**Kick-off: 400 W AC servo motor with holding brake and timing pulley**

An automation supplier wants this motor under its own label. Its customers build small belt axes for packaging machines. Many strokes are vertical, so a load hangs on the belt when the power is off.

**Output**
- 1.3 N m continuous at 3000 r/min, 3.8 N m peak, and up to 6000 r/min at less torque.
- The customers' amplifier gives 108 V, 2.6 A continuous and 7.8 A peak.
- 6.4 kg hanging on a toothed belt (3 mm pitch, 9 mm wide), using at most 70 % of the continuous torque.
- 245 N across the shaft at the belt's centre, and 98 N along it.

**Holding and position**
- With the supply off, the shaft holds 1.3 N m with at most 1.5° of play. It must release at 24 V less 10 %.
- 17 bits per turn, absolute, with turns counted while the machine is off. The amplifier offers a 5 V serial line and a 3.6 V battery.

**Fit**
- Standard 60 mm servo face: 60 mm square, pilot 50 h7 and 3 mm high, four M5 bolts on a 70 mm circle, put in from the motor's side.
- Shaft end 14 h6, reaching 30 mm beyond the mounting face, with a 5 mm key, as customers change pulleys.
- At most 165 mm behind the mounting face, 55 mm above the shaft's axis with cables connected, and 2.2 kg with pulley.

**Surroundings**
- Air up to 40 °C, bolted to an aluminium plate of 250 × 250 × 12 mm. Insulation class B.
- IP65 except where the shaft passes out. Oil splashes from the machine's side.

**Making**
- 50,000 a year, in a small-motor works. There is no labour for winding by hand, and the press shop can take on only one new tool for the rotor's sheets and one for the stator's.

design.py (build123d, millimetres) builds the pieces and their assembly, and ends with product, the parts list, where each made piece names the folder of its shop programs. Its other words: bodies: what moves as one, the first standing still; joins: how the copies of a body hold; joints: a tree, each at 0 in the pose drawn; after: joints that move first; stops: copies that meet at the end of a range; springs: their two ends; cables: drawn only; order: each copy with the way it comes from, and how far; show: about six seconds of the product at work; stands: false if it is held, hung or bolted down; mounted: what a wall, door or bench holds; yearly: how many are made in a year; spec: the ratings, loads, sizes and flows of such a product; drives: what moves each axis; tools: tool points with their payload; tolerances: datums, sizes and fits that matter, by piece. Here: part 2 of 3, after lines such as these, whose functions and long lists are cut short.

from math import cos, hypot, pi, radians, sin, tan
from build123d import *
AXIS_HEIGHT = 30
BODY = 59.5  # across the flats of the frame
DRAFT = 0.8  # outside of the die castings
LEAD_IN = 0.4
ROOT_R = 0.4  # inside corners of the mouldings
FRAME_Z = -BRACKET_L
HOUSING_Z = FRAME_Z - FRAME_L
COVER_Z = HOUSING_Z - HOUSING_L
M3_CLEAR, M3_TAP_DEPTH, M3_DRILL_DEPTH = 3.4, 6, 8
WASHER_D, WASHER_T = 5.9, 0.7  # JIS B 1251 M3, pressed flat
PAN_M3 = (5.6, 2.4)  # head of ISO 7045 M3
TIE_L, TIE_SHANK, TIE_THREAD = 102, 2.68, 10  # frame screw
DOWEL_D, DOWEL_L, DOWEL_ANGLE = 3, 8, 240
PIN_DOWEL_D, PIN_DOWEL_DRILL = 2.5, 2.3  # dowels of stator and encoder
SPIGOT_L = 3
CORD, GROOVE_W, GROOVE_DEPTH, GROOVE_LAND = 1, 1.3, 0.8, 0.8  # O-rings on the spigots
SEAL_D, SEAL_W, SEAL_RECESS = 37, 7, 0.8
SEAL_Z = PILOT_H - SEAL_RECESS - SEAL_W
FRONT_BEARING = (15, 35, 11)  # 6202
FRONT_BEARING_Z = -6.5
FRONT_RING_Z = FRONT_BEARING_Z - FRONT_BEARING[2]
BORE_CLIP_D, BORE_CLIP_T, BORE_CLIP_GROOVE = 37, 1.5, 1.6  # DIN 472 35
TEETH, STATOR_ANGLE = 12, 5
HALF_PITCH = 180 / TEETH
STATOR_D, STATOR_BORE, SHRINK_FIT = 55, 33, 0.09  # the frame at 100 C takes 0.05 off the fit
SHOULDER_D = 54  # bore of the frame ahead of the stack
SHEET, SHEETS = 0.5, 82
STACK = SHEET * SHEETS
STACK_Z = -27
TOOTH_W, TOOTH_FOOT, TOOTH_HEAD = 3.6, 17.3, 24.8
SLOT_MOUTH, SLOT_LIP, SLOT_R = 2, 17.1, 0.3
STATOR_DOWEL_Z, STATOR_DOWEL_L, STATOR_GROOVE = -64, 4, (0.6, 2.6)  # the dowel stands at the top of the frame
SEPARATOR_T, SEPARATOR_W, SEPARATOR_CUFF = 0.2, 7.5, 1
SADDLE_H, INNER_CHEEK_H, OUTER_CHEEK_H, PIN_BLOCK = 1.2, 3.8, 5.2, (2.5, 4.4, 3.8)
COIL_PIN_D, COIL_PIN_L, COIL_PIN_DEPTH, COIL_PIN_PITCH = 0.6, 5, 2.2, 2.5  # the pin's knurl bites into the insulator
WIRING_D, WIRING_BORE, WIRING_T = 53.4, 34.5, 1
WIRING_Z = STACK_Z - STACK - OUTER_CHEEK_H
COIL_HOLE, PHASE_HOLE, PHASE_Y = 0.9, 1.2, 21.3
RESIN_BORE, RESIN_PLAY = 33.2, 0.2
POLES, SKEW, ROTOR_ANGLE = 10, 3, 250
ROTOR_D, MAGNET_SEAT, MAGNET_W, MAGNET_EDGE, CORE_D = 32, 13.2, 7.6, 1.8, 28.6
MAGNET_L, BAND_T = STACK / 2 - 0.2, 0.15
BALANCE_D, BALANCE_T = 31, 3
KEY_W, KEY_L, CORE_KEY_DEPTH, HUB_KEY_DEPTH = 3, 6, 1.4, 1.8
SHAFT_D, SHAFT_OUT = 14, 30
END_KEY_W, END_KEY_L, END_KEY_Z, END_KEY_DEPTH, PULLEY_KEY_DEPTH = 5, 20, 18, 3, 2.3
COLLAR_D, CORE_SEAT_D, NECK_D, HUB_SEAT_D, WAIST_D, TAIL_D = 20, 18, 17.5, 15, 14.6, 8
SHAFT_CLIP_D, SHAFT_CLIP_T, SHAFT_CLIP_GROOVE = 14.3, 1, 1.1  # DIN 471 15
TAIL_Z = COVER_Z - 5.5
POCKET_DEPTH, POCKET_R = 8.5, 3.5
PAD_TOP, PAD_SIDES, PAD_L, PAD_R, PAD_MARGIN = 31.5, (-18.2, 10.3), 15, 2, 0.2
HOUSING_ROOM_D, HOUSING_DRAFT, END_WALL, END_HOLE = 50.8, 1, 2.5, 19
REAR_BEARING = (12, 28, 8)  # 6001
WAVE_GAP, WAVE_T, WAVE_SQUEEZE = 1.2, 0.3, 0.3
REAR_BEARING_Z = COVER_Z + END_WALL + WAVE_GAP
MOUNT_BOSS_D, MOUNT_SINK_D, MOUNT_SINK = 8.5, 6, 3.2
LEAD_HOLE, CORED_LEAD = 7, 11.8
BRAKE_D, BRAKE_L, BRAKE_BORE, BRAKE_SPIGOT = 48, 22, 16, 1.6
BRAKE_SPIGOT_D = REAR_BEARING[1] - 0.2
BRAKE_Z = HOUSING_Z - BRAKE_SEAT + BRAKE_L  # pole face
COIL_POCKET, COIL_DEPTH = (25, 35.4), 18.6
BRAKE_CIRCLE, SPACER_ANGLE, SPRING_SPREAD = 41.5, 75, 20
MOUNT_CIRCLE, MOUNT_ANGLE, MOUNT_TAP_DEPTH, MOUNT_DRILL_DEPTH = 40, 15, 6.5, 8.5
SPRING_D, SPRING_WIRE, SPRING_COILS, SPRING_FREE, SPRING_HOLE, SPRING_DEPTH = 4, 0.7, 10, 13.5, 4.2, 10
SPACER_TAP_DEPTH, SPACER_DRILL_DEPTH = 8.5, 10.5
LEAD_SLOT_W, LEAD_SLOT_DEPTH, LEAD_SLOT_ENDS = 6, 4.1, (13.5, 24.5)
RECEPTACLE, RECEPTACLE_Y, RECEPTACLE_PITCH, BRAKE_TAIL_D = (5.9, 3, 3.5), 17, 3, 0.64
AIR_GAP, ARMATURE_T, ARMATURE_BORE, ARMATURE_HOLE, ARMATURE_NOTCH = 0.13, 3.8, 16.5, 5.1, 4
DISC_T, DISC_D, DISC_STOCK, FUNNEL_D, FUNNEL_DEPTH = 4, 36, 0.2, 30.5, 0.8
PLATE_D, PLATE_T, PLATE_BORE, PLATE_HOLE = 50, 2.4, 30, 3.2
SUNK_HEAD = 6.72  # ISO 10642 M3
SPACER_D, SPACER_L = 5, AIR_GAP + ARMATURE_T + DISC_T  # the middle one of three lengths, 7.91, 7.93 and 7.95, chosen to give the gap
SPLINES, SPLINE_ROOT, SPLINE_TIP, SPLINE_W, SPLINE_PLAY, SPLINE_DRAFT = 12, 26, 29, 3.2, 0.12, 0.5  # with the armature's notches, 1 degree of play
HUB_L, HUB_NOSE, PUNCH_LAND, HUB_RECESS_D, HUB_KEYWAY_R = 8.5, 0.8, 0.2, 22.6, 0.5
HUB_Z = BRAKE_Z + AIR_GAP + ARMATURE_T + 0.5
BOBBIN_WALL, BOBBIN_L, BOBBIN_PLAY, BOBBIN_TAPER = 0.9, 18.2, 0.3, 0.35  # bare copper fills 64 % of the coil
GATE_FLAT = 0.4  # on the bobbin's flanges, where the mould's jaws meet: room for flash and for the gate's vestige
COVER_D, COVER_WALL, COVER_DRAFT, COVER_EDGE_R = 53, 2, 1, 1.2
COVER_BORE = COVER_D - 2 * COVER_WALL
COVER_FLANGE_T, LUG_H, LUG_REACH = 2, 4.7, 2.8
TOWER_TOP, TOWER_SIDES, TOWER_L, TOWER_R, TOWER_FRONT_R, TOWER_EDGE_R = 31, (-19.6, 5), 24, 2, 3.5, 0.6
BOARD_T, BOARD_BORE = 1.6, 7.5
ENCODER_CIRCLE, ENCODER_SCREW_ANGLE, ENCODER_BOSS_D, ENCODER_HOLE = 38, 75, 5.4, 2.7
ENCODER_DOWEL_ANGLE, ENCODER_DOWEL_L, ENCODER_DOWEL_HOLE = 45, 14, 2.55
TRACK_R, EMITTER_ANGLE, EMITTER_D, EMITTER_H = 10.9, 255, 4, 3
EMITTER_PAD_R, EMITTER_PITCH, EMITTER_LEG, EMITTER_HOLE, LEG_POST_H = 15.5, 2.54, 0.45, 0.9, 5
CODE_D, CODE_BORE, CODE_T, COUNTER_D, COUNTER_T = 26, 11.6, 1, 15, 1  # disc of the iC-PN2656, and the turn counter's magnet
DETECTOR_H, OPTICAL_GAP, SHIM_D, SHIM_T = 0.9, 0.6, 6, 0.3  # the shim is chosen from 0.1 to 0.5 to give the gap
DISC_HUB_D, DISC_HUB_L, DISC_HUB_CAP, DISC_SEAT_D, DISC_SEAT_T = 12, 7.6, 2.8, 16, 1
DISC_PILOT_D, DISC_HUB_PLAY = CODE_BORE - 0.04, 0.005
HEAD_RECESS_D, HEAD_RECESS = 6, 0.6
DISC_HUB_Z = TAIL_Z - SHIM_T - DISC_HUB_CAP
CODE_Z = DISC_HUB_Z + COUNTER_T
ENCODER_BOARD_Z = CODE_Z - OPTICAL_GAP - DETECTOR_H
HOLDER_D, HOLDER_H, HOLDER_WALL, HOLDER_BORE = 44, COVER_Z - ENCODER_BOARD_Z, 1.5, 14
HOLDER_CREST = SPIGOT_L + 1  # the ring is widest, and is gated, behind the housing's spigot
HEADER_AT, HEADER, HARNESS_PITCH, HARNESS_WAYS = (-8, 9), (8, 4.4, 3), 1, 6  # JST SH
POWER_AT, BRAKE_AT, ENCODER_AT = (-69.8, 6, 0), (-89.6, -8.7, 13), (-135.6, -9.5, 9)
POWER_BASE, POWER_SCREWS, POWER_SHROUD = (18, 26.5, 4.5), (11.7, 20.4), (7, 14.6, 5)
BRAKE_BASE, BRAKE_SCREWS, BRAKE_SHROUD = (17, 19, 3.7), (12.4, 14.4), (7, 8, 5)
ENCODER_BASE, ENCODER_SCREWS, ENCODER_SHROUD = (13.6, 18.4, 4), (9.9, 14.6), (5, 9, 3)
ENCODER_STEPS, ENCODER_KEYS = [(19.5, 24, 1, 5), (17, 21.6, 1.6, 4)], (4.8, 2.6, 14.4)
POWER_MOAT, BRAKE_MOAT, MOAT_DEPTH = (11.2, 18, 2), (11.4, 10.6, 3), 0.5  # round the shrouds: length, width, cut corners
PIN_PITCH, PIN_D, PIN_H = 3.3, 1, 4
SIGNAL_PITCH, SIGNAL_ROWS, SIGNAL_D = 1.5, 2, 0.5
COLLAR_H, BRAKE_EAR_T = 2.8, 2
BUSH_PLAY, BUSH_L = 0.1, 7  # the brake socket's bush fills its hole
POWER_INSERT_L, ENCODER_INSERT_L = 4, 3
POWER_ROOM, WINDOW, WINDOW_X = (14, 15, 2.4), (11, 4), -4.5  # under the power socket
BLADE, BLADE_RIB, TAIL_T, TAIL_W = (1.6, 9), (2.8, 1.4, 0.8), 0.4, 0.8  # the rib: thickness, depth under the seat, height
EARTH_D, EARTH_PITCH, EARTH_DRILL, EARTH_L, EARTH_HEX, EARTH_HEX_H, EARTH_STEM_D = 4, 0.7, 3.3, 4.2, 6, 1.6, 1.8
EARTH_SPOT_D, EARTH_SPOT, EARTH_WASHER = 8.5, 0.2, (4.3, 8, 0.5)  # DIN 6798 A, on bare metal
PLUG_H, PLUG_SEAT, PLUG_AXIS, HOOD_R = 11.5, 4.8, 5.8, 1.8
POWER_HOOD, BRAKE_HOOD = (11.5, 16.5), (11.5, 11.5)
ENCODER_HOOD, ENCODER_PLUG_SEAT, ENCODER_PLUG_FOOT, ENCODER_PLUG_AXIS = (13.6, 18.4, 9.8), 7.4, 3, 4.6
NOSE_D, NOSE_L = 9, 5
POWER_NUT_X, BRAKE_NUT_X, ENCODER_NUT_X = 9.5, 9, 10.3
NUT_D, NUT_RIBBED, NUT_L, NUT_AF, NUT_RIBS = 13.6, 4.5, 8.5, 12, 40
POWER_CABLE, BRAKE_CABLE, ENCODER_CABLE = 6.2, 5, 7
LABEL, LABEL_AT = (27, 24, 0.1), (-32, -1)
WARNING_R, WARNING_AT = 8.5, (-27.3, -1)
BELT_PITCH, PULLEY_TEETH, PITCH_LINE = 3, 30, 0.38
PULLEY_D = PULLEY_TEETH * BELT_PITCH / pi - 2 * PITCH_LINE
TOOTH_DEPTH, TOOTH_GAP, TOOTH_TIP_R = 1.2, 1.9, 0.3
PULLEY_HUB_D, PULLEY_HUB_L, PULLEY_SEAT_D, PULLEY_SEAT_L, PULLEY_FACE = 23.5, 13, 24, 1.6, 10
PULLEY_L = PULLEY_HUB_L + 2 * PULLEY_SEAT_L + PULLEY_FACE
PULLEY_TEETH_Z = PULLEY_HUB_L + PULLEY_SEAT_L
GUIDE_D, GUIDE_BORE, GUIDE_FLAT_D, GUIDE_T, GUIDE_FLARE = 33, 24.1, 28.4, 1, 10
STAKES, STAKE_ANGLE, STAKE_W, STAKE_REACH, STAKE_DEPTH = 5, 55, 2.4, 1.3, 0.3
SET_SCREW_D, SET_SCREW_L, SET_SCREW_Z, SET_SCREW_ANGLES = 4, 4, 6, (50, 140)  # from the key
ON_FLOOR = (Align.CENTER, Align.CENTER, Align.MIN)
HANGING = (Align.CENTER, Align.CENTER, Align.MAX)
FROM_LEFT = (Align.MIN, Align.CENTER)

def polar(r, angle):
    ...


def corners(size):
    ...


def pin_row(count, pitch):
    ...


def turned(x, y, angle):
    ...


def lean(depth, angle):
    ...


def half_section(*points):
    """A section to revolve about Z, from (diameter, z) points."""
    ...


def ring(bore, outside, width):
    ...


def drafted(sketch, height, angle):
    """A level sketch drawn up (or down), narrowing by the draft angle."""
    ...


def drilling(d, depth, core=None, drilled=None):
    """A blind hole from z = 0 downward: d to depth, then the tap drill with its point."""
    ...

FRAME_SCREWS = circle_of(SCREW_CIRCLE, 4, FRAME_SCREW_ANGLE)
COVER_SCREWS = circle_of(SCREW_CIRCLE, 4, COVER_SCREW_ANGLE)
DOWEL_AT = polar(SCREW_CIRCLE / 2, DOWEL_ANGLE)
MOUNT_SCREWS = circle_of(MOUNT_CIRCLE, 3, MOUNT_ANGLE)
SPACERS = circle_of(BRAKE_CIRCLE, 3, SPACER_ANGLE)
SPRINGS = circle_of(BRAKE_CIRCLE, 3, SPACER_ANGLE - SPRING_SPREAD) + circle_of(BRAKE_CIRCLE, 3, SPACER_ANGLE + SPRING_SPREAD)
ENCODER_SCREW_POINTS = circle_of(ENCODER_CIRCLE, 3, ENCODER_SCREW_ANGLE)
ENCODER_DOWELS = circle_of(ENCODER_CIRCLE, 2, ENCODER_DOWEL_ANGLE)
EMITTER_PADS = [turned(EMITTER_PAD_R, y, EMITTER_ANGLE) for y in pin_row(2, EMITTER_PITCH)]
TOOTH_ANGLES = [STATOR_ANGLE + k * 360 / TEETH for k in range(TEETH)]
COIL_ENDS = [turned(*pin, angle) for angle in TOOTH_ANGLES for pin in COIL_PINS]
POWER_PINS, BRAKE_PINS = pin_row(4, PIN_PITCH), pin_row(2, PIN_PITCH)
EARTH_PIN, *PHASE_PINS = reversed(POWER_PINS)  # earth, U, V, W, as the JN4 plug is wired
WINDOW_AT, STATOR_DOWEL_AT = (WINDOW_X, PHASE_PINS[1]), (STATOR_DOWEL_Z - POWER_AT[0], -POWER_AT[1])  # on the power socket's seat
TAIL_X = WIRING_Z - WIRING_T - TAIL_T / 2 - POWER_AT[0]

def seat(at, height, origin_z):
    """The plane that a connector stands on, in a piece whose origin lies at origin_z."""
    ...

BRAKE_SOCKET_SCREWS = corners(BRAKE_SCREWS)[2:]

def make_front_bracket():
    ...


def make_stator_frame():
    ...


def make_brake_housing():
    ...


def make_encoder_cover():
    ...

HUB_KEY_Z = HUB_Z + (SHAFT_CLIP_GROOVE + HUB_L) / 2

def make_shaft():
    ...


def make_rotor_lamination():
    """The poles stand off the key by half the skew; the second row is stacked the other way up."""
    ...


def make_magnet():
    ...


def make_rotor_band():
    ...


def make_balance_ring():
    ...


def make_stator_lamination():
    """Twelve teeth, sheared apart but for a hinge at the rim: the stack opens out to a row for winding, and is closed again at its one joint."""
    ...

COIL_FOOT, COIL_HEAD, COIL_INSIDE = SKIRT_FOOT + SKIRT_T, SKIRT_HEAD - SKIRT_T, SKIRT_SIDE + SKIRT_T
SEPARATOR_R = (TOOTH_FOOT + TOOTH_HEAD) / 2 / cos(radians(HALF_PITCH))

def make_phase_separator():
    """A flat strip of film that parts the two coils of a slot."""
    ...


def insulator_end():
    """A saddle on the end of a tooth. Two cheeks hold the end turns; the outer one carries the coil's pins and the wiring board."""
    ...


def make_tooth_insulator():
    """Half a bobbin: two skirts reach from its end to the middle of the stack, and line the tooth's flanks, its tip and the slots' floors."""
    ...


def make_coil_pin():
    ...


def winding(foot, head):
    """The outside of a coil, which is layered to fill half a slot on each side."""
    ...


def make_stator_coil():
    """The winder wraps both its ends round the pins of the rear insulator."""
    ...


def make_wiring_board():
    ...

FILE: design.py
def make_stator_resin():
    """Cast under vacuum in the frame, round a mandrel: it buries every live part, shuts the slots, and locks and seals the power socket."""
    rear, socket_seat = STACK_Z - STACK, seat(POWER_AT, BODY / 2, 0)
    with BuildPart() as resin:
        with BuildSketch(socket_seat):
            with Locations(WINDOW_AT):
                SlotOverall(*WINDOW, rotation=90)
        extrude(amount=-5)
        Cylinder(STATOR_D / 2, -HOUSING_Z, align=HANGING, mode=Mode.SUBTRACT)
        for d, z, end in ((SHOULDER_D, STACK_Z, FRAME_Z - SPIGOT_L - RESIN_PLAY), (STATOR_D, rear, HOUSING_Z + SPIGOT_L + RESIN_PLAY)):
            with Locations((0, 0, min(z, end))):
                add(ring(RESIN_BORE, d, abs(end - z)))
        with BuildSketch(Plane.XY.offset(rear)):
            with PolarLocations(RESIN_BORE / 2 + 0.1, TEETH, STATOR_ANGLE + HALF_PITCH):
                Rectangle(1, SLOT_MOUTH, align=FROM_LEFT)
        extrude(amount=STACK)
        with Locations(socket_seat):
            add(power_room())
            add(make_power_socket(), mode=Mode.SUBTRACT)
            with Locations([(0, y) for y in PHASE_PINS]):
                add(make_phase_contact(), mode=Mode.SUBTRACT)
            with Locations((0, EARTH_PIN, -EARTH_SPOT)):
                add(ring(0, *EARTH_WASHER[1:]), mode=Mode.SUBTRACT)
                with Locations((0, 0, EARTH_WASHER[2])):
                    add(make_earth_pin(), mode=Mode.SUBTRACT)
        # what soaks into the coils, and between them and their insulators, is left out
        with BuildSketch(Plane.XY.offset(rear - SEPARATOR_CUFF)):
            RegularPolygon(TOOTH_HEAD, TEETH, major_radius=False, rotation=STATOR_ANGLE + HALF_PITCH)
            RegularPolygon(TOOTH_FOOT, TEETH, major_radius=False, rotation=STATOR_ANGLE + HALF_PITCH, mode=Mode.SUBTRACT)
        extrude(amount=STACK + 2 * SEPARATOR_CUFF, mode=Mode.SUBTRACT)
        with Locations([Location((0, 0, rear + STACK / 2), angle) for angle in TOOTH_ANGLES]):
            add(winding(TOOTH_FOOT, TOOTH_HEAD), mode=Mode.SUBTRACT)
            with Locations(Pos(0, 0, STACK / 2), Location((0, 0, -STACK / 2), (180, 0, 0))):
                add(insulator_end(), mode=Mode.SUBTRACT)
            with Locations((COIL_HEAD, 0, COIL_PIN_DEPTH - PIN_BLOCK[2] - STACK / 2)):
                Box(*PIN_BLOCK[:2], COIL_PIN_L, align=(Align.MIN, Align.CENTER, Align.MAX), mode=Mode.SUBTRACT)
        with Locations((0, 0, WIRING_Z - WIRING_T)):
            add(ring(WIRING_BORE, WIRING_D, WIRING_T), mode=Mode.SUBTRACT)
    return resin.part


def make_magnet_body():
    """A pot core with its pole face at z = 0; the spigot on its back centres it in the bearing bore."""
    inner, outer = COIL_POCKET
    back = -BRAKE_L - BRAKE_SPIGOT
    with BuildPart() as body:
        revolve(half_section((BRAKE_BORE, 0), (inner, 0), (inner, -COIL_DEPTH), (outer, -COIL_DEPTH), (outer, 0), (BRAKE_D, 0), (BRAKE_D, -BRAKE_L),
                             (BRAKE_SPIGOT_D, -BRAKE_L), (BRAKE_SPIGOT_D, back), (BRAKE_BORE, back)), Axis.Z)
        with Locations(SPRINGS):
            Hole(SPRING_HOLE / 2, SPRING_DEPTH)
        with Locations([Location((x, y, -BRAKE_L), (180, 0, 0)) for x, y in MOUNT_SCREWS]):
            add(drilling(3, MOUNT_TAP_DEPTH, 2.5, MOUNT_DRILL_DEPTH), mode=Mode.SUBTRACT)
        with Locations(SPACERS):
            add(drilling(3, SPACER_TAP_DEPTH, 2.5, SPACER_DRILL_DEPTH), mode=Mode.SUBTRACT)
        with BuildSketch():
            SlotCenterPoint((BRAKE_AT[1], sum(LEAD_SLOT_ENDS) / 2), (BRAKE_AT[1], LEAD_SLOT_ENDS[1]), LEAD_SLOT_W)
        extrude(amount=-LEAD_SLOT_DEPTH, mode=Mode.SUBTRACT)
    return body.part


BOBBIN_BORE, BOBBIN_D = COIL_POCKET[0] + BOBBIN_PLAY, COIL_POCKET[1] - BOBBIN_PLAY
BOBBIN_CORE, BOBBIN_ROOT = BOBBIN_BORE + 2 * BOBBIN_WALL + BOBBIN_TAPER, BOBBIN_WALL + 0.2
BRAKE_COIL_D = BOBBIN_D - 2 * GATE_FLAT


def make_brake_bobbin():
    with BuildPart() as bobbin:
        revolve(half_section((BOBBIN_BORE + BOBBIN_TAPER, 0), (BOBBIN_D, 0), (BOBBIN_D, BOBBIN_WALL), (BOBBIN_CORE, BOBBIN_ROOT), (BOBBIN_CORE, BOBBIN_L - BOBBIN_ROOT),
                             (BOBBIN_D, BOBBIN_L - BOBBIN_WALL), (BOBBIN_D, BOBBIN_L), (BOBBIN_BORE, BOBBIN_L)), Axis.Z)
        fillet([e for e in bobbin.edges().filter_by(GeomType.CIRCLE) if abs(e.radius - BOBBIN_CORE / 2) < 0.01], ROOT_R)
        Box(2 * BOBBIN_D, BOBBIN_D - 2 * GATE_FLAT, BOBBIN_L, align=ON_FLOOR, mode=Mode.INTERSECT)
    return bobbin.part


def make_brake_coil():
    with BuildPart() as coil:
        add(ring(BOBBIN_CORE, BRAKE_COIL_D, BOBBIN_L - 2 * BOBBIN_ROOT))
        fillet(coil.edges().filter_by(GeomType.CIRCLE), ROOT_R)
    return coil.part


def make_brake_receptacle():
    """Ends the coil's two leads, and takes the tails of the brake socket through two funnels; Z is up."""
    with BuildPart() as receptacle:
        Box(*RECEPTACLE, align=ON_FLOOR)
        with Locations([(x, 0, RECEPTACLE[2]) for x in pin_row(2, RECEPTACLE_PITCH)]):
            CounterSinkHole(BRAKE_TAIL_D / 2, 1, RECEPTACLE[2] - 0.3)
    return receptacle.part


def make_brake_spring():
    return ring(SPRING_D - 2 * SPRING_WIRE, SPRING_D, SPRING_DEPTH + AIR_GAP)


def armature_blank():
    with BuildSketch() as blank:
        Circle(BRAKE_D / 2)
        Circle(ARMATURE_BORE / 2, mode=Mode.SUBTRACT)
        with PolarLocations(BRAKE_CIRCLE / 2 + 3, 3, SPACER_ANGLE):
            SlotCenterToCenter(6, ARMATURE_NOTCH, mode=Mode.SUBTRACT)
    return blank.sketch


def make_armature():
    """Three notches in its rim are drilled out to ride on the spacers."""
    with BuildPart() as armature:
        extrude(armature_blank(), amount=ARMATURE_T)
        with Locations(SPACERS):
            Hole(ARMATURE_HOLE / 2)
    return armature.part


def make_brake_plate():
    with BuildPart() as plate:
        add(ring(PLATE_BORE, PLATE_D, PLATE_T))
        with Locations([(x, y, PLATE_T) for x, y in SPACERS]):
            CounterSinkHole(PLATE_HOLE / 2, SUNK_HEAD / 2, counter_sink_angle=90)
    return plate.part


def make_brake_spacer():
    return ring(PLATE_HOLE, SPACER_D, SPACER_L)


def spline(play=0):
    with BuildSketch() as sketch:
        Circle(SPLINE_ROOT / 2 + play)
        with PolarLocations(SPLINE_TIP / 2 - 2, SPLINES):
            RectangleRounded(4 + 2 * play, SPLINE_W + 2 * play, 0.6)
    return sketch.sketch


def disc_funnel(face, way):
    """The lead-in of the splines, from a face of the friction disc."""
    with BuildPart() as funnel:
        revolve(half_section((0, face - way * DISC_STOCK), (FUNNEL_D + 0.1, face - way * DISC_STOCK), (FUNNEL_D, face), (SPLINE_ROOT, face + way * FUNNEL_DEPTH),
                             (0, face + way * FUNNEL_DEPTH)), Axis.Z)
    return funnel.part


def friction_blank():
    # a phenolic brake lining with a friction of 0.35 at least on dry steel, pressed like bakelite
    with BuildPart() as blank:
        with BuildSketch(Plane.XY.offset(-DISC_STOCK)):
            Circle(DISC_D / 2)
        extrude(amount=DISC_T + 2 * DISC_STOCK, taper=COVER_DRAFT)
        with Locations((0, 0, -DISC_STOCK)):
            add(drafted(spline(SPLINE_PLAY), DISC_T + 2 * DISC_STOCK, SPLINE_DRAFT), mode=Mode.SUBTRACT)
        add([disc_funnel(0, 1), disc_funnel(DISC_T, -1)], mode=Mode.SUBTRACT)
    return blank.part


def make_friction_disc():
    """Faced on both sides: its thickness goes into the air gap."""
    with BuildPart() as disc:
        add(friction_blank())
        Cylinder(DISC_D, DISC_T, align=ON_FLOOR, mode=Mode.INTERSECT)
    return disc.part


def hub_bore(d):
    with BuildSketch() as sketch:
        Circle(d / 2)
        RectangleRounded(HUB_SEAT_D / 2 + KEY_W - HUB_KEY_DEPTH + HUB_KEYWAY_R, KEY_W, HUB_KEYWAY_R, align=FROM_LEFT)
    return sketch.sketch


def make_brake_hub(bore=HUB_SEAT_D):
    """Its teeth have pointed noses toward the disc; a retaining ring lies in the recess between them."""
    with BuildPart() as nose:
        for z, tip, width, r in ((HUB_NOSE, SPLINE_TIP / 2 - PUNCH_LAND, SPLINE_W - 2 * PUNCH_LAND, 0.4), (0, SPLINE_TIP / 2 - PUNCH_LAND - HUB_NOSE, 0.4, 0.1)):
            with BuildSketch(Plane.XY.offset(z)):
                with Locations((HUB_RECESS_D / 2, 0)):
                    RectangleRounded(tip - HUB_RECESS_D / 2, width, r, align=FROM_LEFT)
        loft()
    with BuildPart() as hub:
        with Locations((0, 0, HUB_NOSE)):
            add(extrude(spline(), amount=HUB_L - HUB_NOSE, mode=Mode.PRIVATE))
        Cylinder(SPLINE_ROOT / 2, HUB_L, align=ON_FLOOR)
        with PolarLocations(0, SPLINES):
            add(nose.part)
        Cylinder(HUB_RECESS_D / 2, SHAFT_CLIP_GROOVE, align=ON_FLOOR, mode=Mode.SUBTRACT)
        extrude(hub_bore(bore), amount=HUB_L, mode=Mode.SUBTRACT)
    return hub.part


def make_key(width, length):
    with BuildPart() as key:
        with BuildSketch(Plane.YZ):
            SlotOverall(length, width, rotation=90)
        extrude(amount=width)
    return key.part


def disc_hub_outline():
    face = COUNTER_T + CODE_T
    return [(DISC_PILOT_D - LEAD_IN, 0), (DISC_PILOT_D, LEAD_IN / 2), (DISC_PILOT_D, face), (DISC_SEAT_D, face), (DISC_SEAT_D, face + DISC_SEAT_T), (DISC_HUB_D, face + DISC_SEAT_T),
            (DISC_HUB_D, DISC_HUB_L)]


def make_disc_hub():
    with BuildPart() as hub:
        revolve(half_section((M3_CLEAR, HEAD_RECESS), (HEAD_RECESS_D, HEAD_RECESS), (HEAD_RECESS_D, 0), *disc_hub_outline(), (TAIL_D + 2 * LEAD_IN, DISC_HUB_L), (TAIL_D, DISC_HUB_L - LEAD_IN), (TAIL_D, DISC_HUB_CAP),
                             (M3_CLEAR, DISC_HUB_CAP)), Axis.Z)
    return hub.part


def make_code_disc():
    return ring(CODE_BORE, CODE_D, CODE_T)


def make_encoder_holder():
    """Dust ring, emitter cup, and posts for the screws and dowels of the board; z = 0 lies on the housing."""
    outside, slope = HOLDER_D - 0.2, 2 * lean(HOLDER_H, COVER_DRAFT)
    inside = outside - 2 * HOLDER_WALL
    with BuildPart() as holder:
        revolve(half_section((HOLDER_BORE, 0), (outside - 2 * lean(HOLDER_CREST, DRAFT), 0), (outside, -HOLDER_CREST), (outside - slope, -HOLDER_H), (inside, -HOLDER_H),
                             (inside - slope, -HOLDER_WALL), (HOLDER_BORE, -HOLDER_WALL)), Axis.Z)
        fillet([e for e in holder.edges().filter_by(GeomType.CIRCLE) if abs(e.radius - (inside - slope) / 2) < 0.01], ROOT_R)
        with BuildSketch():
            with Locations(ENCODER_SCREW_POINTS + ENCODER_DOWELS):
                Circle(ENCODER_BOSS_D / 2)
        extrude(amount=-HOLDER_H, taper=COVER_DRAFT)
        with BuildSketch(Plane.XY.offset(-HOLDER_WALL)):
            with PolarLocations(TRACK_R, 1, EMITTER_ANGLE):
                Circle(EMITTER_D / 2 + 1.1)
                Circle(EMITTER_D / 2 + 0.05, mode=Mode.SUBTRACT)
                Rectangle(EMITTER_D, EMITTER_PITCH + EMITTER_LEG + 0.2, align=FROM_LEFT, mode=Mode.SUBTRACT)
        extrude(amount=-EMITTER_H + 0.5)
        # a post holds the emitter's legs upright for the board
        with BuildSketch(Plane.XY.offset(-HOLDER_WALL)):
            with PolarLocations(EMITTER_PAD_R + EMITTER_LEG / 2, 1, EMITTER_ANGLE):
                Rectangle(1.6, EMITTER_PITCH - EMITTER_LEG)
                Rectangle(1.2, EMITTER_PITCH + 2, align=FROM_LEFT)
        extrude(amount=-LEG_POST_H, taper=DRAFT)
        with BuildSketch():
            with Locations(ENCODER_SCREW_POINTS):
                Circle(ENCODER_HOLE / 2 + 0.15)
            with Locations(ENCODER_DOWELS):
                Circle(ENCODER_DOWEL_HOLE / 2 + 0.15)
        extrude(amount=-HOLDER_H, taper=DRAFT, mode=Mode.SUBTRACT)
    return holder.part


def make_emitter():
    """Its legs are formed to pass outside the disc and through the board."""
    reach = EMITTER_PAD_R - TRACK_R
    with BuildPart() as emitter:
        Cylinder(EMITTER_D / 2, EMITTER_H, align=HANGING)
        fillet(emitter.edges().group_by(Axis.Z)[0], 1)
        with Locations([(reach, y, -0.5) for y in pin_row(2, EMITTER_PITCH)]):
            Box(reach, EMITTER_LEG, EMITTER_LEG, align=(Align.MAX, Align.CENTER, Align.MAX))
            Box(EMITTER_LEG, EMITTER_LEG, HOLDER_H - HOLDER_WALL + BOARD_T, align=HANGING)
    return emitter.part


def make_encoder_board():
    with BuildPart() as board:
        with BuildSketch():
            Circle(HOLDER_D / 2)
            for points, d in (([(0, 0)], BOARD_BORE), (ENCODER_SCREW_POINTS, ENCODER_HOLE), (ENCODER_DOWELS, ENCODER_DOWEL_HOLE), (EMITTER_PADS, EMITTER_HOLE)):
                with Locations([(-x, y) for x, y in points]):
                    Circle(d / 2, mode=Mode.SUBTRACT)
        extrude(amount=BOARD_T)
    return board.part


def make_harness_header():
    with BuildPart() as header:
        Box(*HEADER, align=ON_FLOOR)
        with Locations((0, HEADER[1] / 2, HEADER[2] / 2)):
            Box(HEADER[0] - 1, 6, HEADER[2] - 1, mode=Mode.SUBTRACT)
    return header.part


def make_harness_plug():
    with BuildPart() as plug:
        with Locations((0, HEADER[1] / 2, HEADER[2] / 2)):
            with Locations((0, -1.5, 0)):
                Box(HEADER[0] - 1, 3, HEADER[2] - 1)
            with Locations((0, 1, 0)):
                Box(HEADER[0], 2, HEADER[2] - 0.4)
    return plug.part


def pulley_section():
    with BuildSketch() as section:
        Circle(PULLEY_D / 2)
        with PolarLocations(PULLEY_D / 2 - TOOTH_DEPTH + TOOTH_GAP / 2, PULLEY_TEETH):
            Circle(TOOTH_GAP / 2, mode=Mode.SUBTRACT)
        fillet([v for v in section.vertices() if hypot(v.X, v.Y) > PULLEY_D / 2 - 0.01], TOOTH_TIP_R)
    return section.sketch


def pulley_blank():
    """The pulley before its flanges are staked."""
    far, teeth_end = GUIDE_D, PULLEY_TEETH_Z + PULLEY_FACE
    with BuildPart() as pulley:
        extrude(pulley_section(), amount=PULLEY_L)
        revolve(half_section((far, 0), (PULLEY_HUB_D - 2 * LEAD_IN, 0), (PULLEY_HUB_D, LEAD_IN), (PULLEY_HUB_D, PULLEY_HUB_L), (PULLEY_SEAT_D, PULLEY_HUB_L),
                             (PULLEY_SEAT_D, PULLEY_TEETH_Z), (far, PULLEY_TEETH_Z)), Axis.Z, mode=Mode.SUBTRACT)
        revolve(half_section((far, teeth_end), (PULLEY_SEAT_D, teeth_end), (PULLEY_SEAT_D, PULLEY_L), (far, PULLEY_L)), Axis.Z, mode=Mode.SUBTRACT)
        revolve(half_section((0, 0), (SHAFT_D + LEAD_IN, 0), (SHAFT_D, LEAD_IN), (SHAFT_D, PULLEY_L), (0, PULLEY_L)), Axis.Z, mode=Mode.SUBTRACT)
        Box(SHAFT_D / 2 + PULLEY_KEY_DEPTH, END_KEY_W, PULLEY_L, align=(Align.MIN, Align.CENTER, Align.MIN), mode=Mode.SUBTRACT)
        with Locations([Rot(0, 0, angle) * Pos(PULLEY_HUB_D / 2, 0, SET_SCREW_Z) * Rot(0, 90, 0) for angle in SET_SCREW_ANGLES]):
            Hole(SET_SCREW_D / 2, (PULLEY_HUB_D - SHAFT_D) / 2 + 1)
    return pulley.part


def make_pulley():
    lip = PULLEY_SEAT_L - GUIDE_T
    with BuildPart() as pulley:
        add(pulley_blank())
        # five stakes push the seat's rim out over the outer flange
        for z, depth, mode in ((PULLEY_L - lip, STAKE_DEPTH, Mode.ADD), (PULLEY_L, -STAKE_DEPTH, Mode.SUBTRACT)):
            with BuildSketch(Plane.XY.offset(z)):
                with PolarLocations(PULLEY_SEAT_D / 2, STAKES, STAKE_ANGLE):
                    Rectangle(2 * STAKE_REACH, STAKE_W)
                Circle(PULLEY_SEAT_D / 2, mode=Mode.SUBTRACT if depth > 0 else Mode.INTERSECT)
            extrude(amount=depth, mode=mode)
        # the step beside the hub is swaged all round over the inner flange
        with Locations((0, 0, PULLEY_HUB_L)):
            add(ring(PULLEY_HUB_D, PULLEY_SEAT_D, STAKE_DEPTH), mode=Mode.SUBTRACT)
        with Locations((0, 0, PULLEY_HUB_L + lip - STAKE_DEPTH)):
            add(ring(PULLEY_SEAT_D, 2 * PULLEY_SEAT_D - PULLEY_HUB_D, STAKE_DEPTH))
    return pulley.part


def guide_face(d, lift):
    """A face of the pulley flange, from the edge of its flat out to diameter d."""
    return [(GUIDE_FLAT_D, lift), (d, lift + lean((d - GUIDE_FLAT_D) / 2, GUIDE_FLARE))]


def make_pulley_flange():
    with BuildPart() as flange:
        revolve(half_section((GUIDE_BORE, 0), *guide_face(GUIDE_D, 0), *reversed(guide_face(GUIDE_D, GUIDE_T)), (GUIDE_BORE, GUIDE_T)), Axis.Z)
    return flange.part


def make_rating_label():
    with BuildPart() as label:
        with BuildSketch():
            RectangleRounded(*LABEL[:2], 1)
        extrude(amount=LABEL[2])
    return label.part


def make_warning_label():
    with BuildPart() as label:
        with BuildSketch() as triangle:
            RegularPolygon(WARNING_R, 3, rotation=90)
            fillet(triangle.vertices(), 1)
        extrude(amount=LABEL[2])
    return label.part


SIGNAL_PINS = [(side * SIGNAL_ROWS / 2, y) for side, count in ((-1, 5), (1, 4)) for y in pin_row(count, SIGNAL_PITCH)]
PIN_FOOT = 1  # height of a signal contact's solder tail over the socket's seat


def contact_pin(d, foot, top):
    with BuildPart() as pin:
        with Locations((0, 0, foot)):
            Cylinder(d / 2, top - foot, align=ON_FLOOR)
        chamfer(pin.edges().group_by(Axis.Z)[-1], d / 4)
    return pin.part


def make_signal_contact():
    with BuildPart() as contact:
        add(contact_pin(SIGNAL_D, PIN_FOOT, ENCODER_BASE[2] + ENCODER_SHROUD[2] - 0.5))
        with Locations((0, 0, COLLAR_H)):
            Cylinder(SIGNAL_D / 2 + 0.3, 0.3, align=ON_FLOOR)
    return contact.part


def make_phase_contact():
    """A pin whose flat tail is cranked back, and goes down through the frame onto its pad of the wiring board."""
    with BuildPart() as contact:
        add(contact_pin(PIN_D, COLLAR_H, POWER_BASE[2] + PIN_H))
        with Locations((TAIL_X, 0, COLLAR_H + TAIL_T)):
            Box(-TAIL_X, TAIL_W, TAIL_T, align=(Align.MIN, Align.CENTER, Align.MAX))
            Box(TAIL_T, TAIL_W, COLLAR_H + TAIL_T + BODY / 2 - PHASE_Y + PHASE_HOLE, align=HANGING)
    return contact.part


def make_brake_contact():
    """A pin on its place in the socket, with a long tail that plugs into the brake's receptacle."""
    with BuildPart() as contact:
        with Locations((0, BRAKE_PINS[1])):
            add(contact_pin(PIN_D, COLLAR_H, POWER_BASE[2] + PIN_H))
            with Locations((0, 0, COLLAR_H)):
                Cylinder(PIN_D / 2 + 0.3, 0.3, align=HANGING)
        with Locations((*polar(RECEPTACLE_PITCH / 2, 90 + BRAKE_AT[2]), COLLAR_H)):
            Cylinder(BRAKE_TAIL_D / 2, COLLAR_H + PAD_TOP - RECEPTACLE_Y - 0.7, align=HANGING)
    return contact.part


EARTH_SEAT = EARTH_WASHER[2] - EARTH_SPOT
EARTH_STEM, EARTH_TOP = POWER_BASE[2] - EARTH_SEAT, POWER_BASE[2] + PIN_H - EARTH_SEAT


def make_earth_pin():
    """The fourth pin of the power socket is a stud of its own in the frame; z = 0 is the underside of its hexagon."""
    with BuildPart() as pin:
        Cylinder(EARTH_D / 2, EARTH_L, align=HANGING)
        chamfer(pin.edges().group_by(Axis.Z)[0], LEAD_IN)
        with BuildSketch():
            RegularPolygon(EARTH_HEX / 2, 6, major_radius=False)
        extrude(amount=EARTH_HEX_H)
        add([contact_pin(EARTH_STEM_D, 0, EARTH_STEM), contact_pin(PIN_D, 0, EARTH_TOP)])
    return pin.part


def shroud(size, z):
    """The keyed wall round a socket's pins: two of its corners are cut."""
    with BuildSketch(Plane.XY.offset(z)) as sketch:
        Rectangle(*size[:2])
        chamfer(sketch.vertices().group_by(Axis.Y)[-1], 1)
    return sketch.sketch


def moat(size, wall, z):
    """The shallow recess round a shroud."""
    with BuildSketch(Plane.XY.offset(z)) as sketch:
        Rectangle(*size[:2])
        chamfer(sketch.vertices(), size[2])
        add(shroud(wall, 0), mode=Mode.SUBTRACT)
    return sketch.sketch


def insert_body(length):
    """The flange at its foot keeps a threaded insert in the plastic."""
    with BuildPart() as body:
        Cylinder(1.5, length, align=HANGING)
        with Locations((0, 0, -length)):
            Cylinder(1.8, 0.6, align=ON_FLOOR)
    return body.part


def power_room():
    """Under the power socket, round the earth pin; the resin fills it."""
    with BuildPart() as room:
        with BuildSketch():
            RectangleRounded(*POWER_ROOM[:2], 2)
            with Locations((0, EARTH_PIN)):
                Circle(EARTH_SPOT_D / 2)
            with Locations(STATOR_DOWEL_AT):
                Circle(PIN_DOWEL_D / 2 + 1, mode=Mode.SUBTRACT)
        extrude(amount=POWER_ROOM[2])
    return room.part

def make_power_socket():
    length, width, height = POWER_BASE
    with BuildPart() as socket:
        Box(length, width, height, align=ON_FLOOR)
        fillet(socket.edges().filter_by(Axis.Z) + socket.edges().group_by(Axis.Z)[-1], 0.5)
        extrude(moat(POWER_MOAT, POWER_SHROUD, height), amount=-MOAT_DEPTH, mode=Mode.SUBTRACT)
        extrude(shroud(POWER_SHROUD, height), amount=POWER_SHROUD[2])
        extrude(shroud([size - 1.4 for size in POWER_SHROUD], height), amount=POWER_SHROUD[2], mode=Mode.SUBTRACT)
        add(power_room(), mode=Mode.SUBTRACT)
        # a blade leads the tails through the frame's window, and its rib anchors the socket in the resin
        with BuildPart():
            with Locations((TAIL_X, WINDOW_AT[1], POWER_ROOM[2])):
                Box(*BLADE, BUSH_L, align=HANGING)
            with Locations((TAIL_X, WINDOW_AT[1], -BLADE_RIB[1])):
                Box(BLADE_RIB[0], BLADE[1], BLADE_RIB[2], align=HANGING)
            with Locations((0, -POWER_AT[1], -BODY / 2)):
                Cylinder(WIRING_D / 2 + 0.3, length, rotation=(0, 90, 0), mode=Mode.SUBTRACT)
        # the stator's dowel and the earth pin locate it
        with Locations(STATOR_DOWEL_AT):
            Hole((PIN_DOWEL_D + BUSH_PLAY) / 2, 1.5)
        with Locations((0, EARTH_PIN)):
            Hole((EARTH_STEM_D + BUSH_PLAY) / 2, height)
        with Locations([(x, y, height) for x, y in corners(POWER_SCREWS)]):
            add(insert_body(POWER_INSERT_L), mode=Mode.SUBTRACT)
        with Locations([(0, y) for y in PHASE_PINS]):
            add(make_phase_contact(), mode=Mode.SUBTRACT)
    return socket.part


SOCKET_RING = 9  # O-ring under the brake socket


def make_brake_socket():
    length, width, height = BRAKE_BASE
    with BuildPart() as socket:
        with BuildSketch():
            RectangleRounded(length, width, 1.8)
        extrude(amount=height)
        extrude(moat(BRAKE_MOAT, BRAKE_SHROUD, height), amount=-MOAT_DEPTH, mode=Mode.SUBTRACT)
        extrude(shroud(BRAKE_SHROUD, height), amount=BRAKE_SHROUD[2])
        extrude(shroud([size - 1.4 for size in BRAKE_SHROUD], height), amount=BRAKE_SHROUD[2], mode=Mode.SUBTRACT)
        with Locations([(x, y, height) for x, y in BRAKE_SOCKET_SCREWS]):
            Box(5, 5, height - BRAKE_EAR_T, align=HANGING, mode=Mode.SUBTRACT)
            Hole(1.1)
        with Locations(corners(BRAKE_SCREWS)[:2]):
            Hole(1)
        Cylinder((LEAD_HOLE - BUSH_PLAY) / 2, BUSH_L, align=HANGING)
        chamfer(socket.edges().group_by(Axis.Z)[0], LEAD_IN)
        add(ring(SOCKET_RING - 0.3, SOCKET_RING + 2 * CORD + 0.3, GROOVE_DEPTH), mode=Mode.SUBTRACT)
        with PolarLocations(0, 2):
            add(make_brake_contact(), mode=Mode.SUBTRACT)
    return socket.part


def make_encoder_socket():
    length, width, height = ENCODER_BASE
    with BuildPart() as socket:
        for along, across, top, r in (*ENCODER_STEPS, (length + 0.8, width + 0.8, height, 2)):
            with BuildSketch():
                RectangleRounded(along, across, r)
            extrude(amount=top)
        with Locations([(0, y, height) for y in pin_row(2, ENCODER_KEYS[2])]):
            Box(*ENCODER_KEYS[:2], MOAT_DEPTH, align=HANGING, mode=Mode.SUBTRACT)
        extrude(shroud(ENCODER_SHROUD, height), amount=ENCODER_SHROUD[2])
        extrude(shroud([size - 1.2 for size in ENCODER_SHROUD], height), amount=ENCODER_SHROUD[2], mode=Mode.SUBTRACT)
        Box(*ENCODER_SHROUD[:2], 2, align=ON_FLOOR, mode=Mode.SUBTRACT)
        with Locations([(x, y, height) for x, y in corners(ENCODER_SCREWS)]):
            add(insert_body(ENCODER_INSERT_L), mode=Mode.SUBTRACT)
        with Locations(SIGNAL_PINS):
            add(make_signal_contact(), mode=Mode.SUBTRACT)
    return socket.part


def make_plug(hood, screws, mouth, pins, cable, nut_x):
    """A low right-angle plug, held by two screws in notches across its corners."""
    with BuildPart() as plug:
        Box(*hood, PLUG_H, align=ON_FLOOR)
        fillet(plug.edges().filter_by(Axis.X).group_by(Axis.Z)[-1], HOOD_R)
        fillet([e for e in plug.edges() if abs(e.center().X) > hood[0] / 2 - 0.01 and e.center().Z > 0.01], 0.5)
        with BuildSketch() as foot:
            Rectangle(screws[0] + 4.2, screws[1] + 4.2)
            chamfer([v for v in foot.vertices() if v.X * v.Y > 0], 5.5)
            fillet(foot.vertices(), 2)
        extrude(amount=PLUG_SEAT)
        with BuildSketch(Plane.XY.offset(PLUG_SEAT)):
            with Locations(corners(screws)[:2]):
                RectangleRounded(6, 7, 1.5)
        extrude(amount=PLUG_H, mode=Mode.SUBTRACT)
        with Locations(corners(screws)[:2]):
            Hole(1.1, PLUG_H)
        with BuildSketch(Plane.YZ.offset(hood[0] / 2 - 1)):
            with Locations((0, PLUG_AXIS)):
                Circle(NOSE_D / 2)
        extrude(amount=nut_x + NOSE_L - hood[0] / 2 + 1)
        with Locations(Location((nut_x + NOSE_L, 0, PLUG_AXIS), (0, 90, 0))):
            Hole(cable / 2 + 0.1, nut_x + NOSE_L - hood[0] / 2)
        extrude(shroud([size + 0.1 for size in mouth], 0), amount=mouth[2] + 0.1, mode=Mode.SUBTRACT)
        extrude(shroud([size - 1.6 for size in mouth], 0.2), amount=mouth[2])
        with Locations([(0, y) for y in pins]):
            Hole(PIN_D / 2, PIN_H + 1)
    return plug.part


def make_power_plug():
    return make_plug(POWER_HOOD, POWER_SCREWS, POWER_SHROUD, POWER_PINS, POWER_CABLE, POWER_NUT_X)


def make_brake_plug():
    return make_plug(BRAKE_HOOD, BRAKE_SCREWS, BRAKE_SHROUD, BRAKE_PINS, BRAKE_CABLE, BRAKE_NUT_X)


def make_encoder_plug():
    length, width, height = ENCODER_HOOD
    with BuildPart() as plug:
        with BuildSketch():
            RectangleRounded(length, width - 3, 1)
        extrude(amount=height)
        fillet(plug.edges().group_by(Axis.Z)[-1], 0.8)
        with BuildSketch(Plane.XY.offset(ENCODER_PLUG_SEAT)):
            with Locations(corners(ENCODER_SCREWS)):
                Circle(2.3)
        extrude(amount=height, mode=Mode.SUBTRACT)
        with BuildSketch():
            RectangleRounded(length + 0.4, width + 0.4, 2)
        extrude(amount=ENCODER_PLUG_FOOT)
        with Locations(corners(ENCODER_SCREWS)):
            Cylinder(1.95, ENCODER_PLUG_SEAT, align=ON_FLOOR)
            Hole(1.1, height)
        with BuildSketch(Plane.YZ.offset(length / 2 - 1)):
            with Locations((0, ENCODER_PLUG_AXIS)):
                Circle(NOSE_D / 2)
        extrude(amount=ENCODER_NUT_X + NOSE_L - length / 2 + 1)
        with Locations(Location((ENCODER_NUT_X + NOSE_L, 0, ENCODER_PLUG_AXIS), (0, 90, 0))):
            Hole(ENCODER_CABLE / 2 + 0.1, ENCODER_NUT_X + NOSE_L - length / 2 + 2)
        extrude(shroud([size + 0.1 for size in ENCODER_SHROUD], 0), amount=ENCODER_SHROUD[2] + 0.1, mode=Mode.SUBTRACT)
        extrude(shroud([size - 1.4 for size in ENCODER_SHROUD], 0.2), amount=ENCODER_SHROUD[2])
        with Locations(SIGNAL_PINS):
            Hole(SIGNAL_D / 2, ENCODER_SHROUD[2])
    return plug.part


def make_gland_nut(cable, d=NUT_D, length=NUT_L, ribs=NUT_RIBS):
    """Ribbed grip, spanner flats and a coned mouth; z runs along the cable."""
    with BuildPart() as nut:
        revolve(half_section((NOSE_D, 0), (d - 0.6, 0), (d, 0.3), (d, length - 1.8), (d - 1, length - 1.3), (cable + 1.5, length), (cable + 0.2, length),
                             (cable + 0.2, NOSE_L), (NOSE_D, NOSE_L)), Axis.Z)
        with BuildSketch(Plane.XY.offset(NUT_RIBBED)):
            Circle(d)
            RegularPolygon((d - NUT_D + NUT_AF) / 2, 6, major_radius=False, mode=Mode.SUBTRACT)
        extrude(amount=length, mode=Mode.SUBTRACT)
        if ribs:
            with BuildSketch():
                with PolarLocations(d / 2, ribs):
                    Rectangle(0.6, 0.4)
            extrude(amount=NUT_RIBBED - 0.6, mode=Mode.SUBTRACT)
    return nut.part


def make_oil_seal():
    """Its open side faces the machine, whose oil it keeps out."""
    shaft = FRONT_BEARING[0]
    with BuildPart() as seal:
        revolve(half_section((shaft + 2, 0), (SEAL_D - 0.8, 0), (SEAL_D + 0.1, 0.8), (SEAL_D + 0.1, SEAL_W - 0.4), (SEAL_D - 0.6, SEAL_W), (SEAL_D - 2, SEAL_W),
                             (SEAL_D - 2.4, SEAL_W - 0.3), (SEAL_D - 4.6, SEAL_W - 0.3), (SEAL_D - 4.6, 1.8), (shaft + 4.5, 1.8), (shaft + 4.5, 3.8), (shaft + 7, 4.4),
                             (shaft + 7, 6), (shaft + 1.6, 6), (shaft - 0.3, 4.8), (shaft + 2, 2.4)), Axis.Z)
    return seal.part


def make_circlip(groove, other, thickness):
    """A retaining ring, from its groove to its free edge, with two eyes."""
    way = 1 if other > groove else -1
    with BuildPart() as clip:
        with BuildSketch():
            Circle(max(groove, other) / 2)
            Circle(min(groove, other) / 2, mode=Mode.SUBTRACT)
            with PolarLocations(other / 2, 2, -14, 56):
                Circle(1.6)
                Circle(0.8, mode=Mode.SUBTRACT)
            Rectangle(groove, 2.5 - 1.5 * way, align=FROM_LEFT, mode=Mode.SUBTRACT)
        extrude(amount=thickness)
    return clip.part


def make_wave_washer():
    """Three waves, pressed down to a little more than their gap."""
    height = WAVE_GAP + WAVE_SQUEEZE - WAVE_T
    rims = [Edge.make_spline([Vector(*polar(d / 2, a), height * (1 - cos(radians(3 * a))) / 2) for a in range(0, 360, 15)], periodic=True, parameters=list(range(25)))
            for d in (REAR_BEARING[1] - 5.5, REAR_BEARING[1] - 0.5)]
    with BuildPart() as washer:
        add(Solid.extrude(Face.make_surface_from_curves(*rims), (0, 0, WAVE_T)))
    return washer.part


def make_o_ring(bore):
    with BuildPart() as o_ring:
        Torus((bore + CORD) / 2, CORD / 2)
    return o_ring.part


def make_bearing_rings(bore, outside, width):
    track = bore + 0.32 * (outside - bore)
    return ring(bore, track, width), ring(track + 0.1, outside, width)


def cross(d):
    """Outline of the cross recess of a screw."""
    arm, half = d / 2, d / 7
    return [turned(x, y, 90 * k) for k in range(4) for x, y in ((arm, -half), (arm, half), (half, half))]


def make_frame_screw():
    """A through bolt with a pan head; its M3 thread is rolled up from the shank."""
    head, height = PAN_M3
    with BuildPart() as screw:
        revolve(half_section((0, height), (head, height), (head, 0), (TIE_SHANK, 0), (TIE_SHANK, TIE_THREAD - TIE_L), (3, TIE_THREAD - TIE_L), (3, -TIE_L), (0, -TIE_L)), Axis.Z)
        fillet(screw.edges().group_by(Axis.Z)[-1].filter_by(GeomType.CIRCLE), height / 2)
        with BuildSketch(Plane.XY.offset(height)):
            Polygon(cross(3), align=None)
        extrude(amount=-height * 0.6, mode=Mode.SUBTRACT)
    return screw.part


def make_pan_screw(d, length, head, height):
    with BuildPart() as screw:
        Cylinder(head / 2, height, align=ON_FLOOR)
        fillet(screw.edges().group_by(Axis.Z)[-1], height * 0.55)
        with BuildSketch(Plane.XY.offset(height)):
            Polygon(cross(d), align=None)
        extrude(amount=-height * 0.6, mode=Mode.SUBTRACT)
        Cylinder(d / 2, length, align=HANGING)
        chamfer(screw.edges().group_by(Axis.Z)[0], d * 0.12)
    return screw.part


def make_socket_screw(d, length, head, key):
    """A cap screw, or without a head a set screw."""
    with BuildPart() as screw:
        Cylinder(d / 2, length, align=HANGING)
        chamfer(screw.edges().group_by(Axis.Z)[0], d * 0.12)
        if head:
            Cylinder(head / 2, d, align=ON_FLOOR)
        with BuildSketch(Plane.XY.offset(d if head else 0)):
            RegularPolygon(key / 2, 6, major_radius=False)
        extrude(amount=-key * 0.7, mode=Mode.SUBTRACT)
    return screw.part


def make_countersunk_screw(d, length, head, key):
    with BuildPart() as screw:
        revolve(half_section((0, 0), (head, 0), (d, (d - head) / 2), (d, 0.3 - length), (d - 0.6, -length), (0, -length)), Axis.Z)
        with BuildSketch():
            RegularPolygon(key / 2, 6, major_radius=False)
        extrude(amount=-key * 0.65, mode=Mode.SUBTRACT)
    return screw.part


def make_dowel(d, length):
    with BuildPart() as dowel:
        Cylinder(d / 2, length, align=ON_FLOOR)
        chamfer(dowel.edges().filter_by(GeomType.CIRCLE), d / 10)
    return dowel.part


def make_insert(length):
    with BuildPart() as insert:
        add(insert_body(length))
        Hole(1)
    return insert.part


MOTOR = Plane((0, 0, AXIS_HEIGHT), x_dir=(0, 1, 0), z_dir=(1, 0, 0)).location
REARWARD = Rot(0, 180, 0)
FORWARD, BACK, UP, DOWN = [1, 0, 0], [-1, 0, 0], [0, 0, 1], [0, 0, -1]


def on_axis(z, angle=0):
    return MOTOR * Pos(0, 0, z) * Rot(0, 0, angle)


def on_rotor(z, angle=0):
    return on_axis(z, ROTOR_ANGLE + angle)


def each(points, z):
    return [MOTOR * Pos(x, y, z) for x, y in points]


POWER_SEAT = MOTOR * seat(POWER_AT, BODY / 2, 0).location
BRAKE_SEAT_PLACE = MOTOR * seat(BRAKE_AT, PAD_TOP, 0).location
ENCODER_SEAT = MOTOR * seat(ENCODER_AT, TOWER_TOP, 0).location
POWER_PLUG = POWER_SEAT * Pos(0, 0, POWER_BASE[2])
BRAKE_PLUG = BRAKE_SEAT_PLACE * Pos(0, 0, BRAKE_BASE[2])
ENCODER_PLUG = ENCODER_SEAT * Pos(0, 0, ENCODER_BASE[2])
POWER_NUT = POWER_PLUG * Pos(POWER_NUT_X, 0, PLUG_AXIS) * Rot(0, 90, 0)
BRAKE_NUT = BRAKE_PLUG * Pos(BRAKE_NUT_X, 0, PLUG_AXIS) * Rot(0, 90, 0)
ENCODER_NUT = ENCODER_PLUG * Pos(ENCODER_NUT_X, 0, ENCODER_PLUG_AXIS) * Rot(0, 90, 0)
EARTH_PLACE = POWER_SEAT * Pos(0, EARTH_PIN, EARTH_SEAT)
RECEPTACLE_PLACE = MOTOR * Pos(BRAKE_AT[1], RECEPTACLE_Y, BRAKE_AT[0]) * Rot(-90, 0, 0)
HEADER_PLACE = MOTOR * Pos(*HEADER_AT, ENCODER_BOARD_Z - BOARD_T) * REARWARD
EMITTER_PLACE = on_axis(COVER_Z - HOLDER_WALL, EMITTER_ANGLE) * Pos(TRACK_R, 0)
MAGNET_PLACES = [(z, k * 360 / POLES + skew) for z, skew in ((STACK_Z - MAGNET_L, SKEW / 2), (STACK_Z - STACK, -SKEW / 2)) for k in range(POLES)]
ARMATURE_Z = BRAKE_Z + AIR_GAP
PLATE_Z = BRAKE_Z + SPACER_L
POCKET_Z = COVER_Z + POCKET_DEPTH
GROOVE_MID = GROOVE_LAND + GROOVE_W / 2

if __name__ == "__main__":
    stator_lamination, rotor_lamination, magnet = make_stator_lamination(), make_rotor_lamination(), make_magnet()
    separator, insulator, coil, balance_ring, guide = make_phase_separator(), make_tooth_insulator(), make_stator_coil(), make_balance_ring(), make_pulley_flange()
    front_inner, front_outer = make_bearing_rings(*FRONT_BEARING)
    rear_inner, rear_outer = make_bearing_rings(*REAR_BEARING)
    dowel, encoder_dowel, washer = make_dowel(DOWEL_D, DOWEL_L), make_dowel(PIN_DOWEL_D, ENCODER_DOWEL_L), ring(3.1, WASHER_D, WASHER_T)
    spring, spacer, coil_pin, shaft_clip = make_brake_spring(), make_brake_spacer(), make_coil_pin(), make_circlip(SHAFT_CLIP_D, SHAFT_CLIP_D + 4.4, SHAFT_CLIP_T)
    brake_contact, phase_contact, signal_contact = make_brake_contact(), make_phase_contact(), make_signal_contact()
    long_insert, short_insert = make_insert(POWER_INSERT_L), make_insert(ENCODER_INSERT_L)
    frame_screw, cover_screw = make_frame_screw(), make_pan_screw(3, 10, *PAN_M3)
    plate_screw, mount_screw = make_countersunk_screw(3, 16, SUNK_HEAD, 2), make_socket_screw(3, 16, 5.5, 2.5)
    board_screw, set_screw = make_pan_screw(2.5, 16, 5, 2.1), make_socket_screw(SET_SCREW_D, SET_SCREW_L, 0, 2)
    socket_screw, plug_screw, signal_screw = (make_pan_screw(2, length, 4, 1.6) for length in (5, 8, 10))
    assembly = Compound(children=[
        on_axis(0) * make_front_bracket(),  # Front bracket-1
        on_axis(FRAME_Z) * make_stator_frame(),  # Stator frame-1
        on_axis(HOUSING_Z) * make_brake_housing(),  # Brake housing-1
        on_axis(COVER_Z) * make_encoder_cover(),  # Encoder cover-1
        Plane((LABEL_AT[0], -BODY / 2, AXIS_HEIGHT + LABEL_AT[1]), x_dir=(1, 0, 0), z_dir=(0, -1, 0)).location * make_rating_label(),  # Rating label-1
        Plane((WARNING_AT[0], BODY / 2, AXIS_HEIGHT + WARNING_AT[1]), x_dir=(-1, 0, 0), z_dir=(0, 1, 0)).location * make_warning_label(),  # Warning label-1
        on_axis(SEAL_Z) * make_oil_seal(),  # Oil seal-1
        on_axis(FRONT_RING_Z) * front_outer,  # Front bearing outer ring-1
        on_axis(FRONT_RING_Z) * front_inner,  # Front bearing inner ring-1
        on_axis(FRONT_RING_Z - BORE_CLIP_T, 90) * make_circlip(BORE_CLIP_D, BORE_CLIP_D - 6.4, BORE_CLIP_T),  # Bore circlip-1
        *[on_rotor(z, 90) * shaft_clip for z in (FRONT_BEARING_Z, HUB_Z + SHAFT_CLIP_GROOVE - SHAFT_CLIP_T)],  # Shaft circlip
        on_axis(REAR_BEARING_Z) * rear_outer,  # Rear bearing outer ring-1
        on_axis(REAR_BEARING_Z) * rear_inner,  # Rear bearing inner ring-1
        on_axis(REAR_BEARING_Z - WAVE_GAP - WAVE_SQUEEZE / 2) * make_wave_washer(),  # Wave washer-1
        on_axis(FRAME_Z - GROOVE_MID) * make_o_ring(SHOULDER_D - 2 * CORD),  # Bracket O-ring-1
        on_axis(HOUSING_Z + GROOVE_MID) * make_o_ring(STATOR_D - 2 * CORD),  # Frame O-ring-1
        on_axis(COVER_Z - GROOVE_MID) * make_o_ring(COVER_BORE - 2 * CORD),  # Cover O-ring-1
        *[MOTOR * Pos(*DOWEL_AT, z - DOWEL_L / 2) * dowel for z in (FRAME_Z, HOUSING_Z)],  # Dowel
        *[place * REARWARD * washer for place in each(FRAME_SCREWS, POCKET_Z) + each(COVER_SCREWS, COVER_Z - LUG_H)],  # Spring washer
        *[place * REARWARD * frame_screw for place in each(FRAME_SCREWS, POCKET_Z - WASHER_T)],  # Frame screw
        *[place * REARWARD * cover_screw for place in each(COVER_SCREWS, COVER_Z - LUG_H - WASHER_T)],  # Cover screw
        *[on_axis(STACK_Z - (k + 1) * SHEET, STATOR_ANGLE) * stator_lamination for k in range(SHEETS)],  # Stator lamination
        POWER_SEAT * Pos(*STATOR_DOWEL_AT, (STATOR_D - BODY) / 2 - STATOR_GROOVE[0] + 0.1) * make_dowel(PIN_DOWEL_D, STATOR_DOWEL_L),  # Stator dowel-1
        *[on_axis(STACK_Z - STACK / 2, angle + HALF_PITCH) * Pos(SEPARATOR_R, SEPARATOR_T / 2) * Rot(90, 0, 0) * separator for angle in TOOTH_ANGLES],  # Phase separator
        *[on_axis(z, angle) * Rot(flip, 0, 0) * insulator for z, flip in ((STACK_Z, 0), (STACK_Z - STACK, 180)) for angle in TOOTH_ANGLES],  # Tooth insulator
        *[place * coil_pin for place in each(COIL_ENDS, STACK_Z - STACK - PIN_BLOCK[2] + COIL_PIN_DEPTH - COIL_PIN_L)],  # Coil pin
        *[on_axis(STACK_Z - STACK / 2, angle) * coil for angle in TOOTH_ANGLES],  # Stator coil
        on_axis(WIRING_Z - WIRING_T) * make_wiring_board(),  # Wiring board-1
        on_axis(0) * make_stator_resin(),  # Stator resin-1
        on_rotor(0) * make_shaft(),  # Shaft-1
        *[on_rotor(STACK_Z - (k + 1) * SHEET) * rotor_lamination for k in range(SHEETS // 2)],  # Rotor lamination
        *[on_rotor(STACK_Z - k * SHEET) * Rot(180, 0, 0) * rotor_lamination for k in range(SHEETS // 2, SHEETS)],  # Rotor lamination
        *[on_rotor(z, angle) * Pos(MAGNET_SEAT, 0) * magnet for z, angle in MAGNET_PLACES],  # Magnet
        on_rotor(STACK_Z - STACK) * make_rotor_band(),  # Rotor band-1
        *[on_rotor(z) * balance_ring for z in (STACK_Z, STACK_Z - STACK - BALANCE_T)],  # Balance ring
        on_rotor(HUB_KEY_Z) * Pos(HUB_SEAT_D / 2 - HUB_KEY_DEPTH, 0) * make_key(KEY_W, KEY_L),  # Hub key-1
        on_rotor(HUB_Z) * make_brake_hub(),  # Brake hub-1
        on_axis(BRAKE_Z) * make_magnet_body(),  # Magnet body-1
        on_axis(BRAKE_Z - COIL_DEPTH) * make_brake_bobbin(),  # Brake bobbin-1
        on_axis(BRAKE_Z - COIL_DEPTH + BOBBIN_ROOT) * make_brake_coil(),  # Brake coil-1
        RECEPTACLE_PLACE * make_brake_receptacle(),  # Brake receptacle-1
        *[place * spring for place in each(SPRINGS, BRAKE_Z - SPRING_DEPTH)],  # Brake spring
        *[place * spacer for place in each(SPACERS, BRAKE_Z)],  # Brake spacer
        on_axis(ARMATURE_Z) * make_armature(),  # Armature-1
        on_rotor(ARMATURE_Z + ARMATURE_T) * make_friction_disc(),  # Friction disc-1
        on_axis(PLATE_Z) * make_brake_plate(),  # Brake plate-1
        *[place * plate_screw for place in each(SPACERS, PLATE_Z + PLATE_T)],  # Plate screw
        *[place * REARWARD * mount_screw for place in each(MOUNT_SCREWS, COVER_Z + MOUNT_SINK)],  # Brake screw
        *[place * REARWARD * encoder_dowel for place in each(ENCODER_DOWELS, COVER_Z + END_WALL)],  # Encoder dowel
        on_axis(COVER_Z) * make_encoder_holder(),  # Encoder holder-1
        EMITTER_PLACE * make_emitter(),  # Emitter-1
        on_rotor(TAIL_Z - SHIM_T) * ring(3.1, SHIM_D, SHIM_T),  # Shim-1
        on_rotor(DISC_HUB_Z) * make_disc_hub(),  # Disc hub-1
        on_rotor(CODE_Z) * make_code_disc(),  # Code disc-1
        on_rotor(DISC_HUB_Z) * ring(CODE_BORE, COUNTER_D, COUNTER_T),  # Counter magnet-1
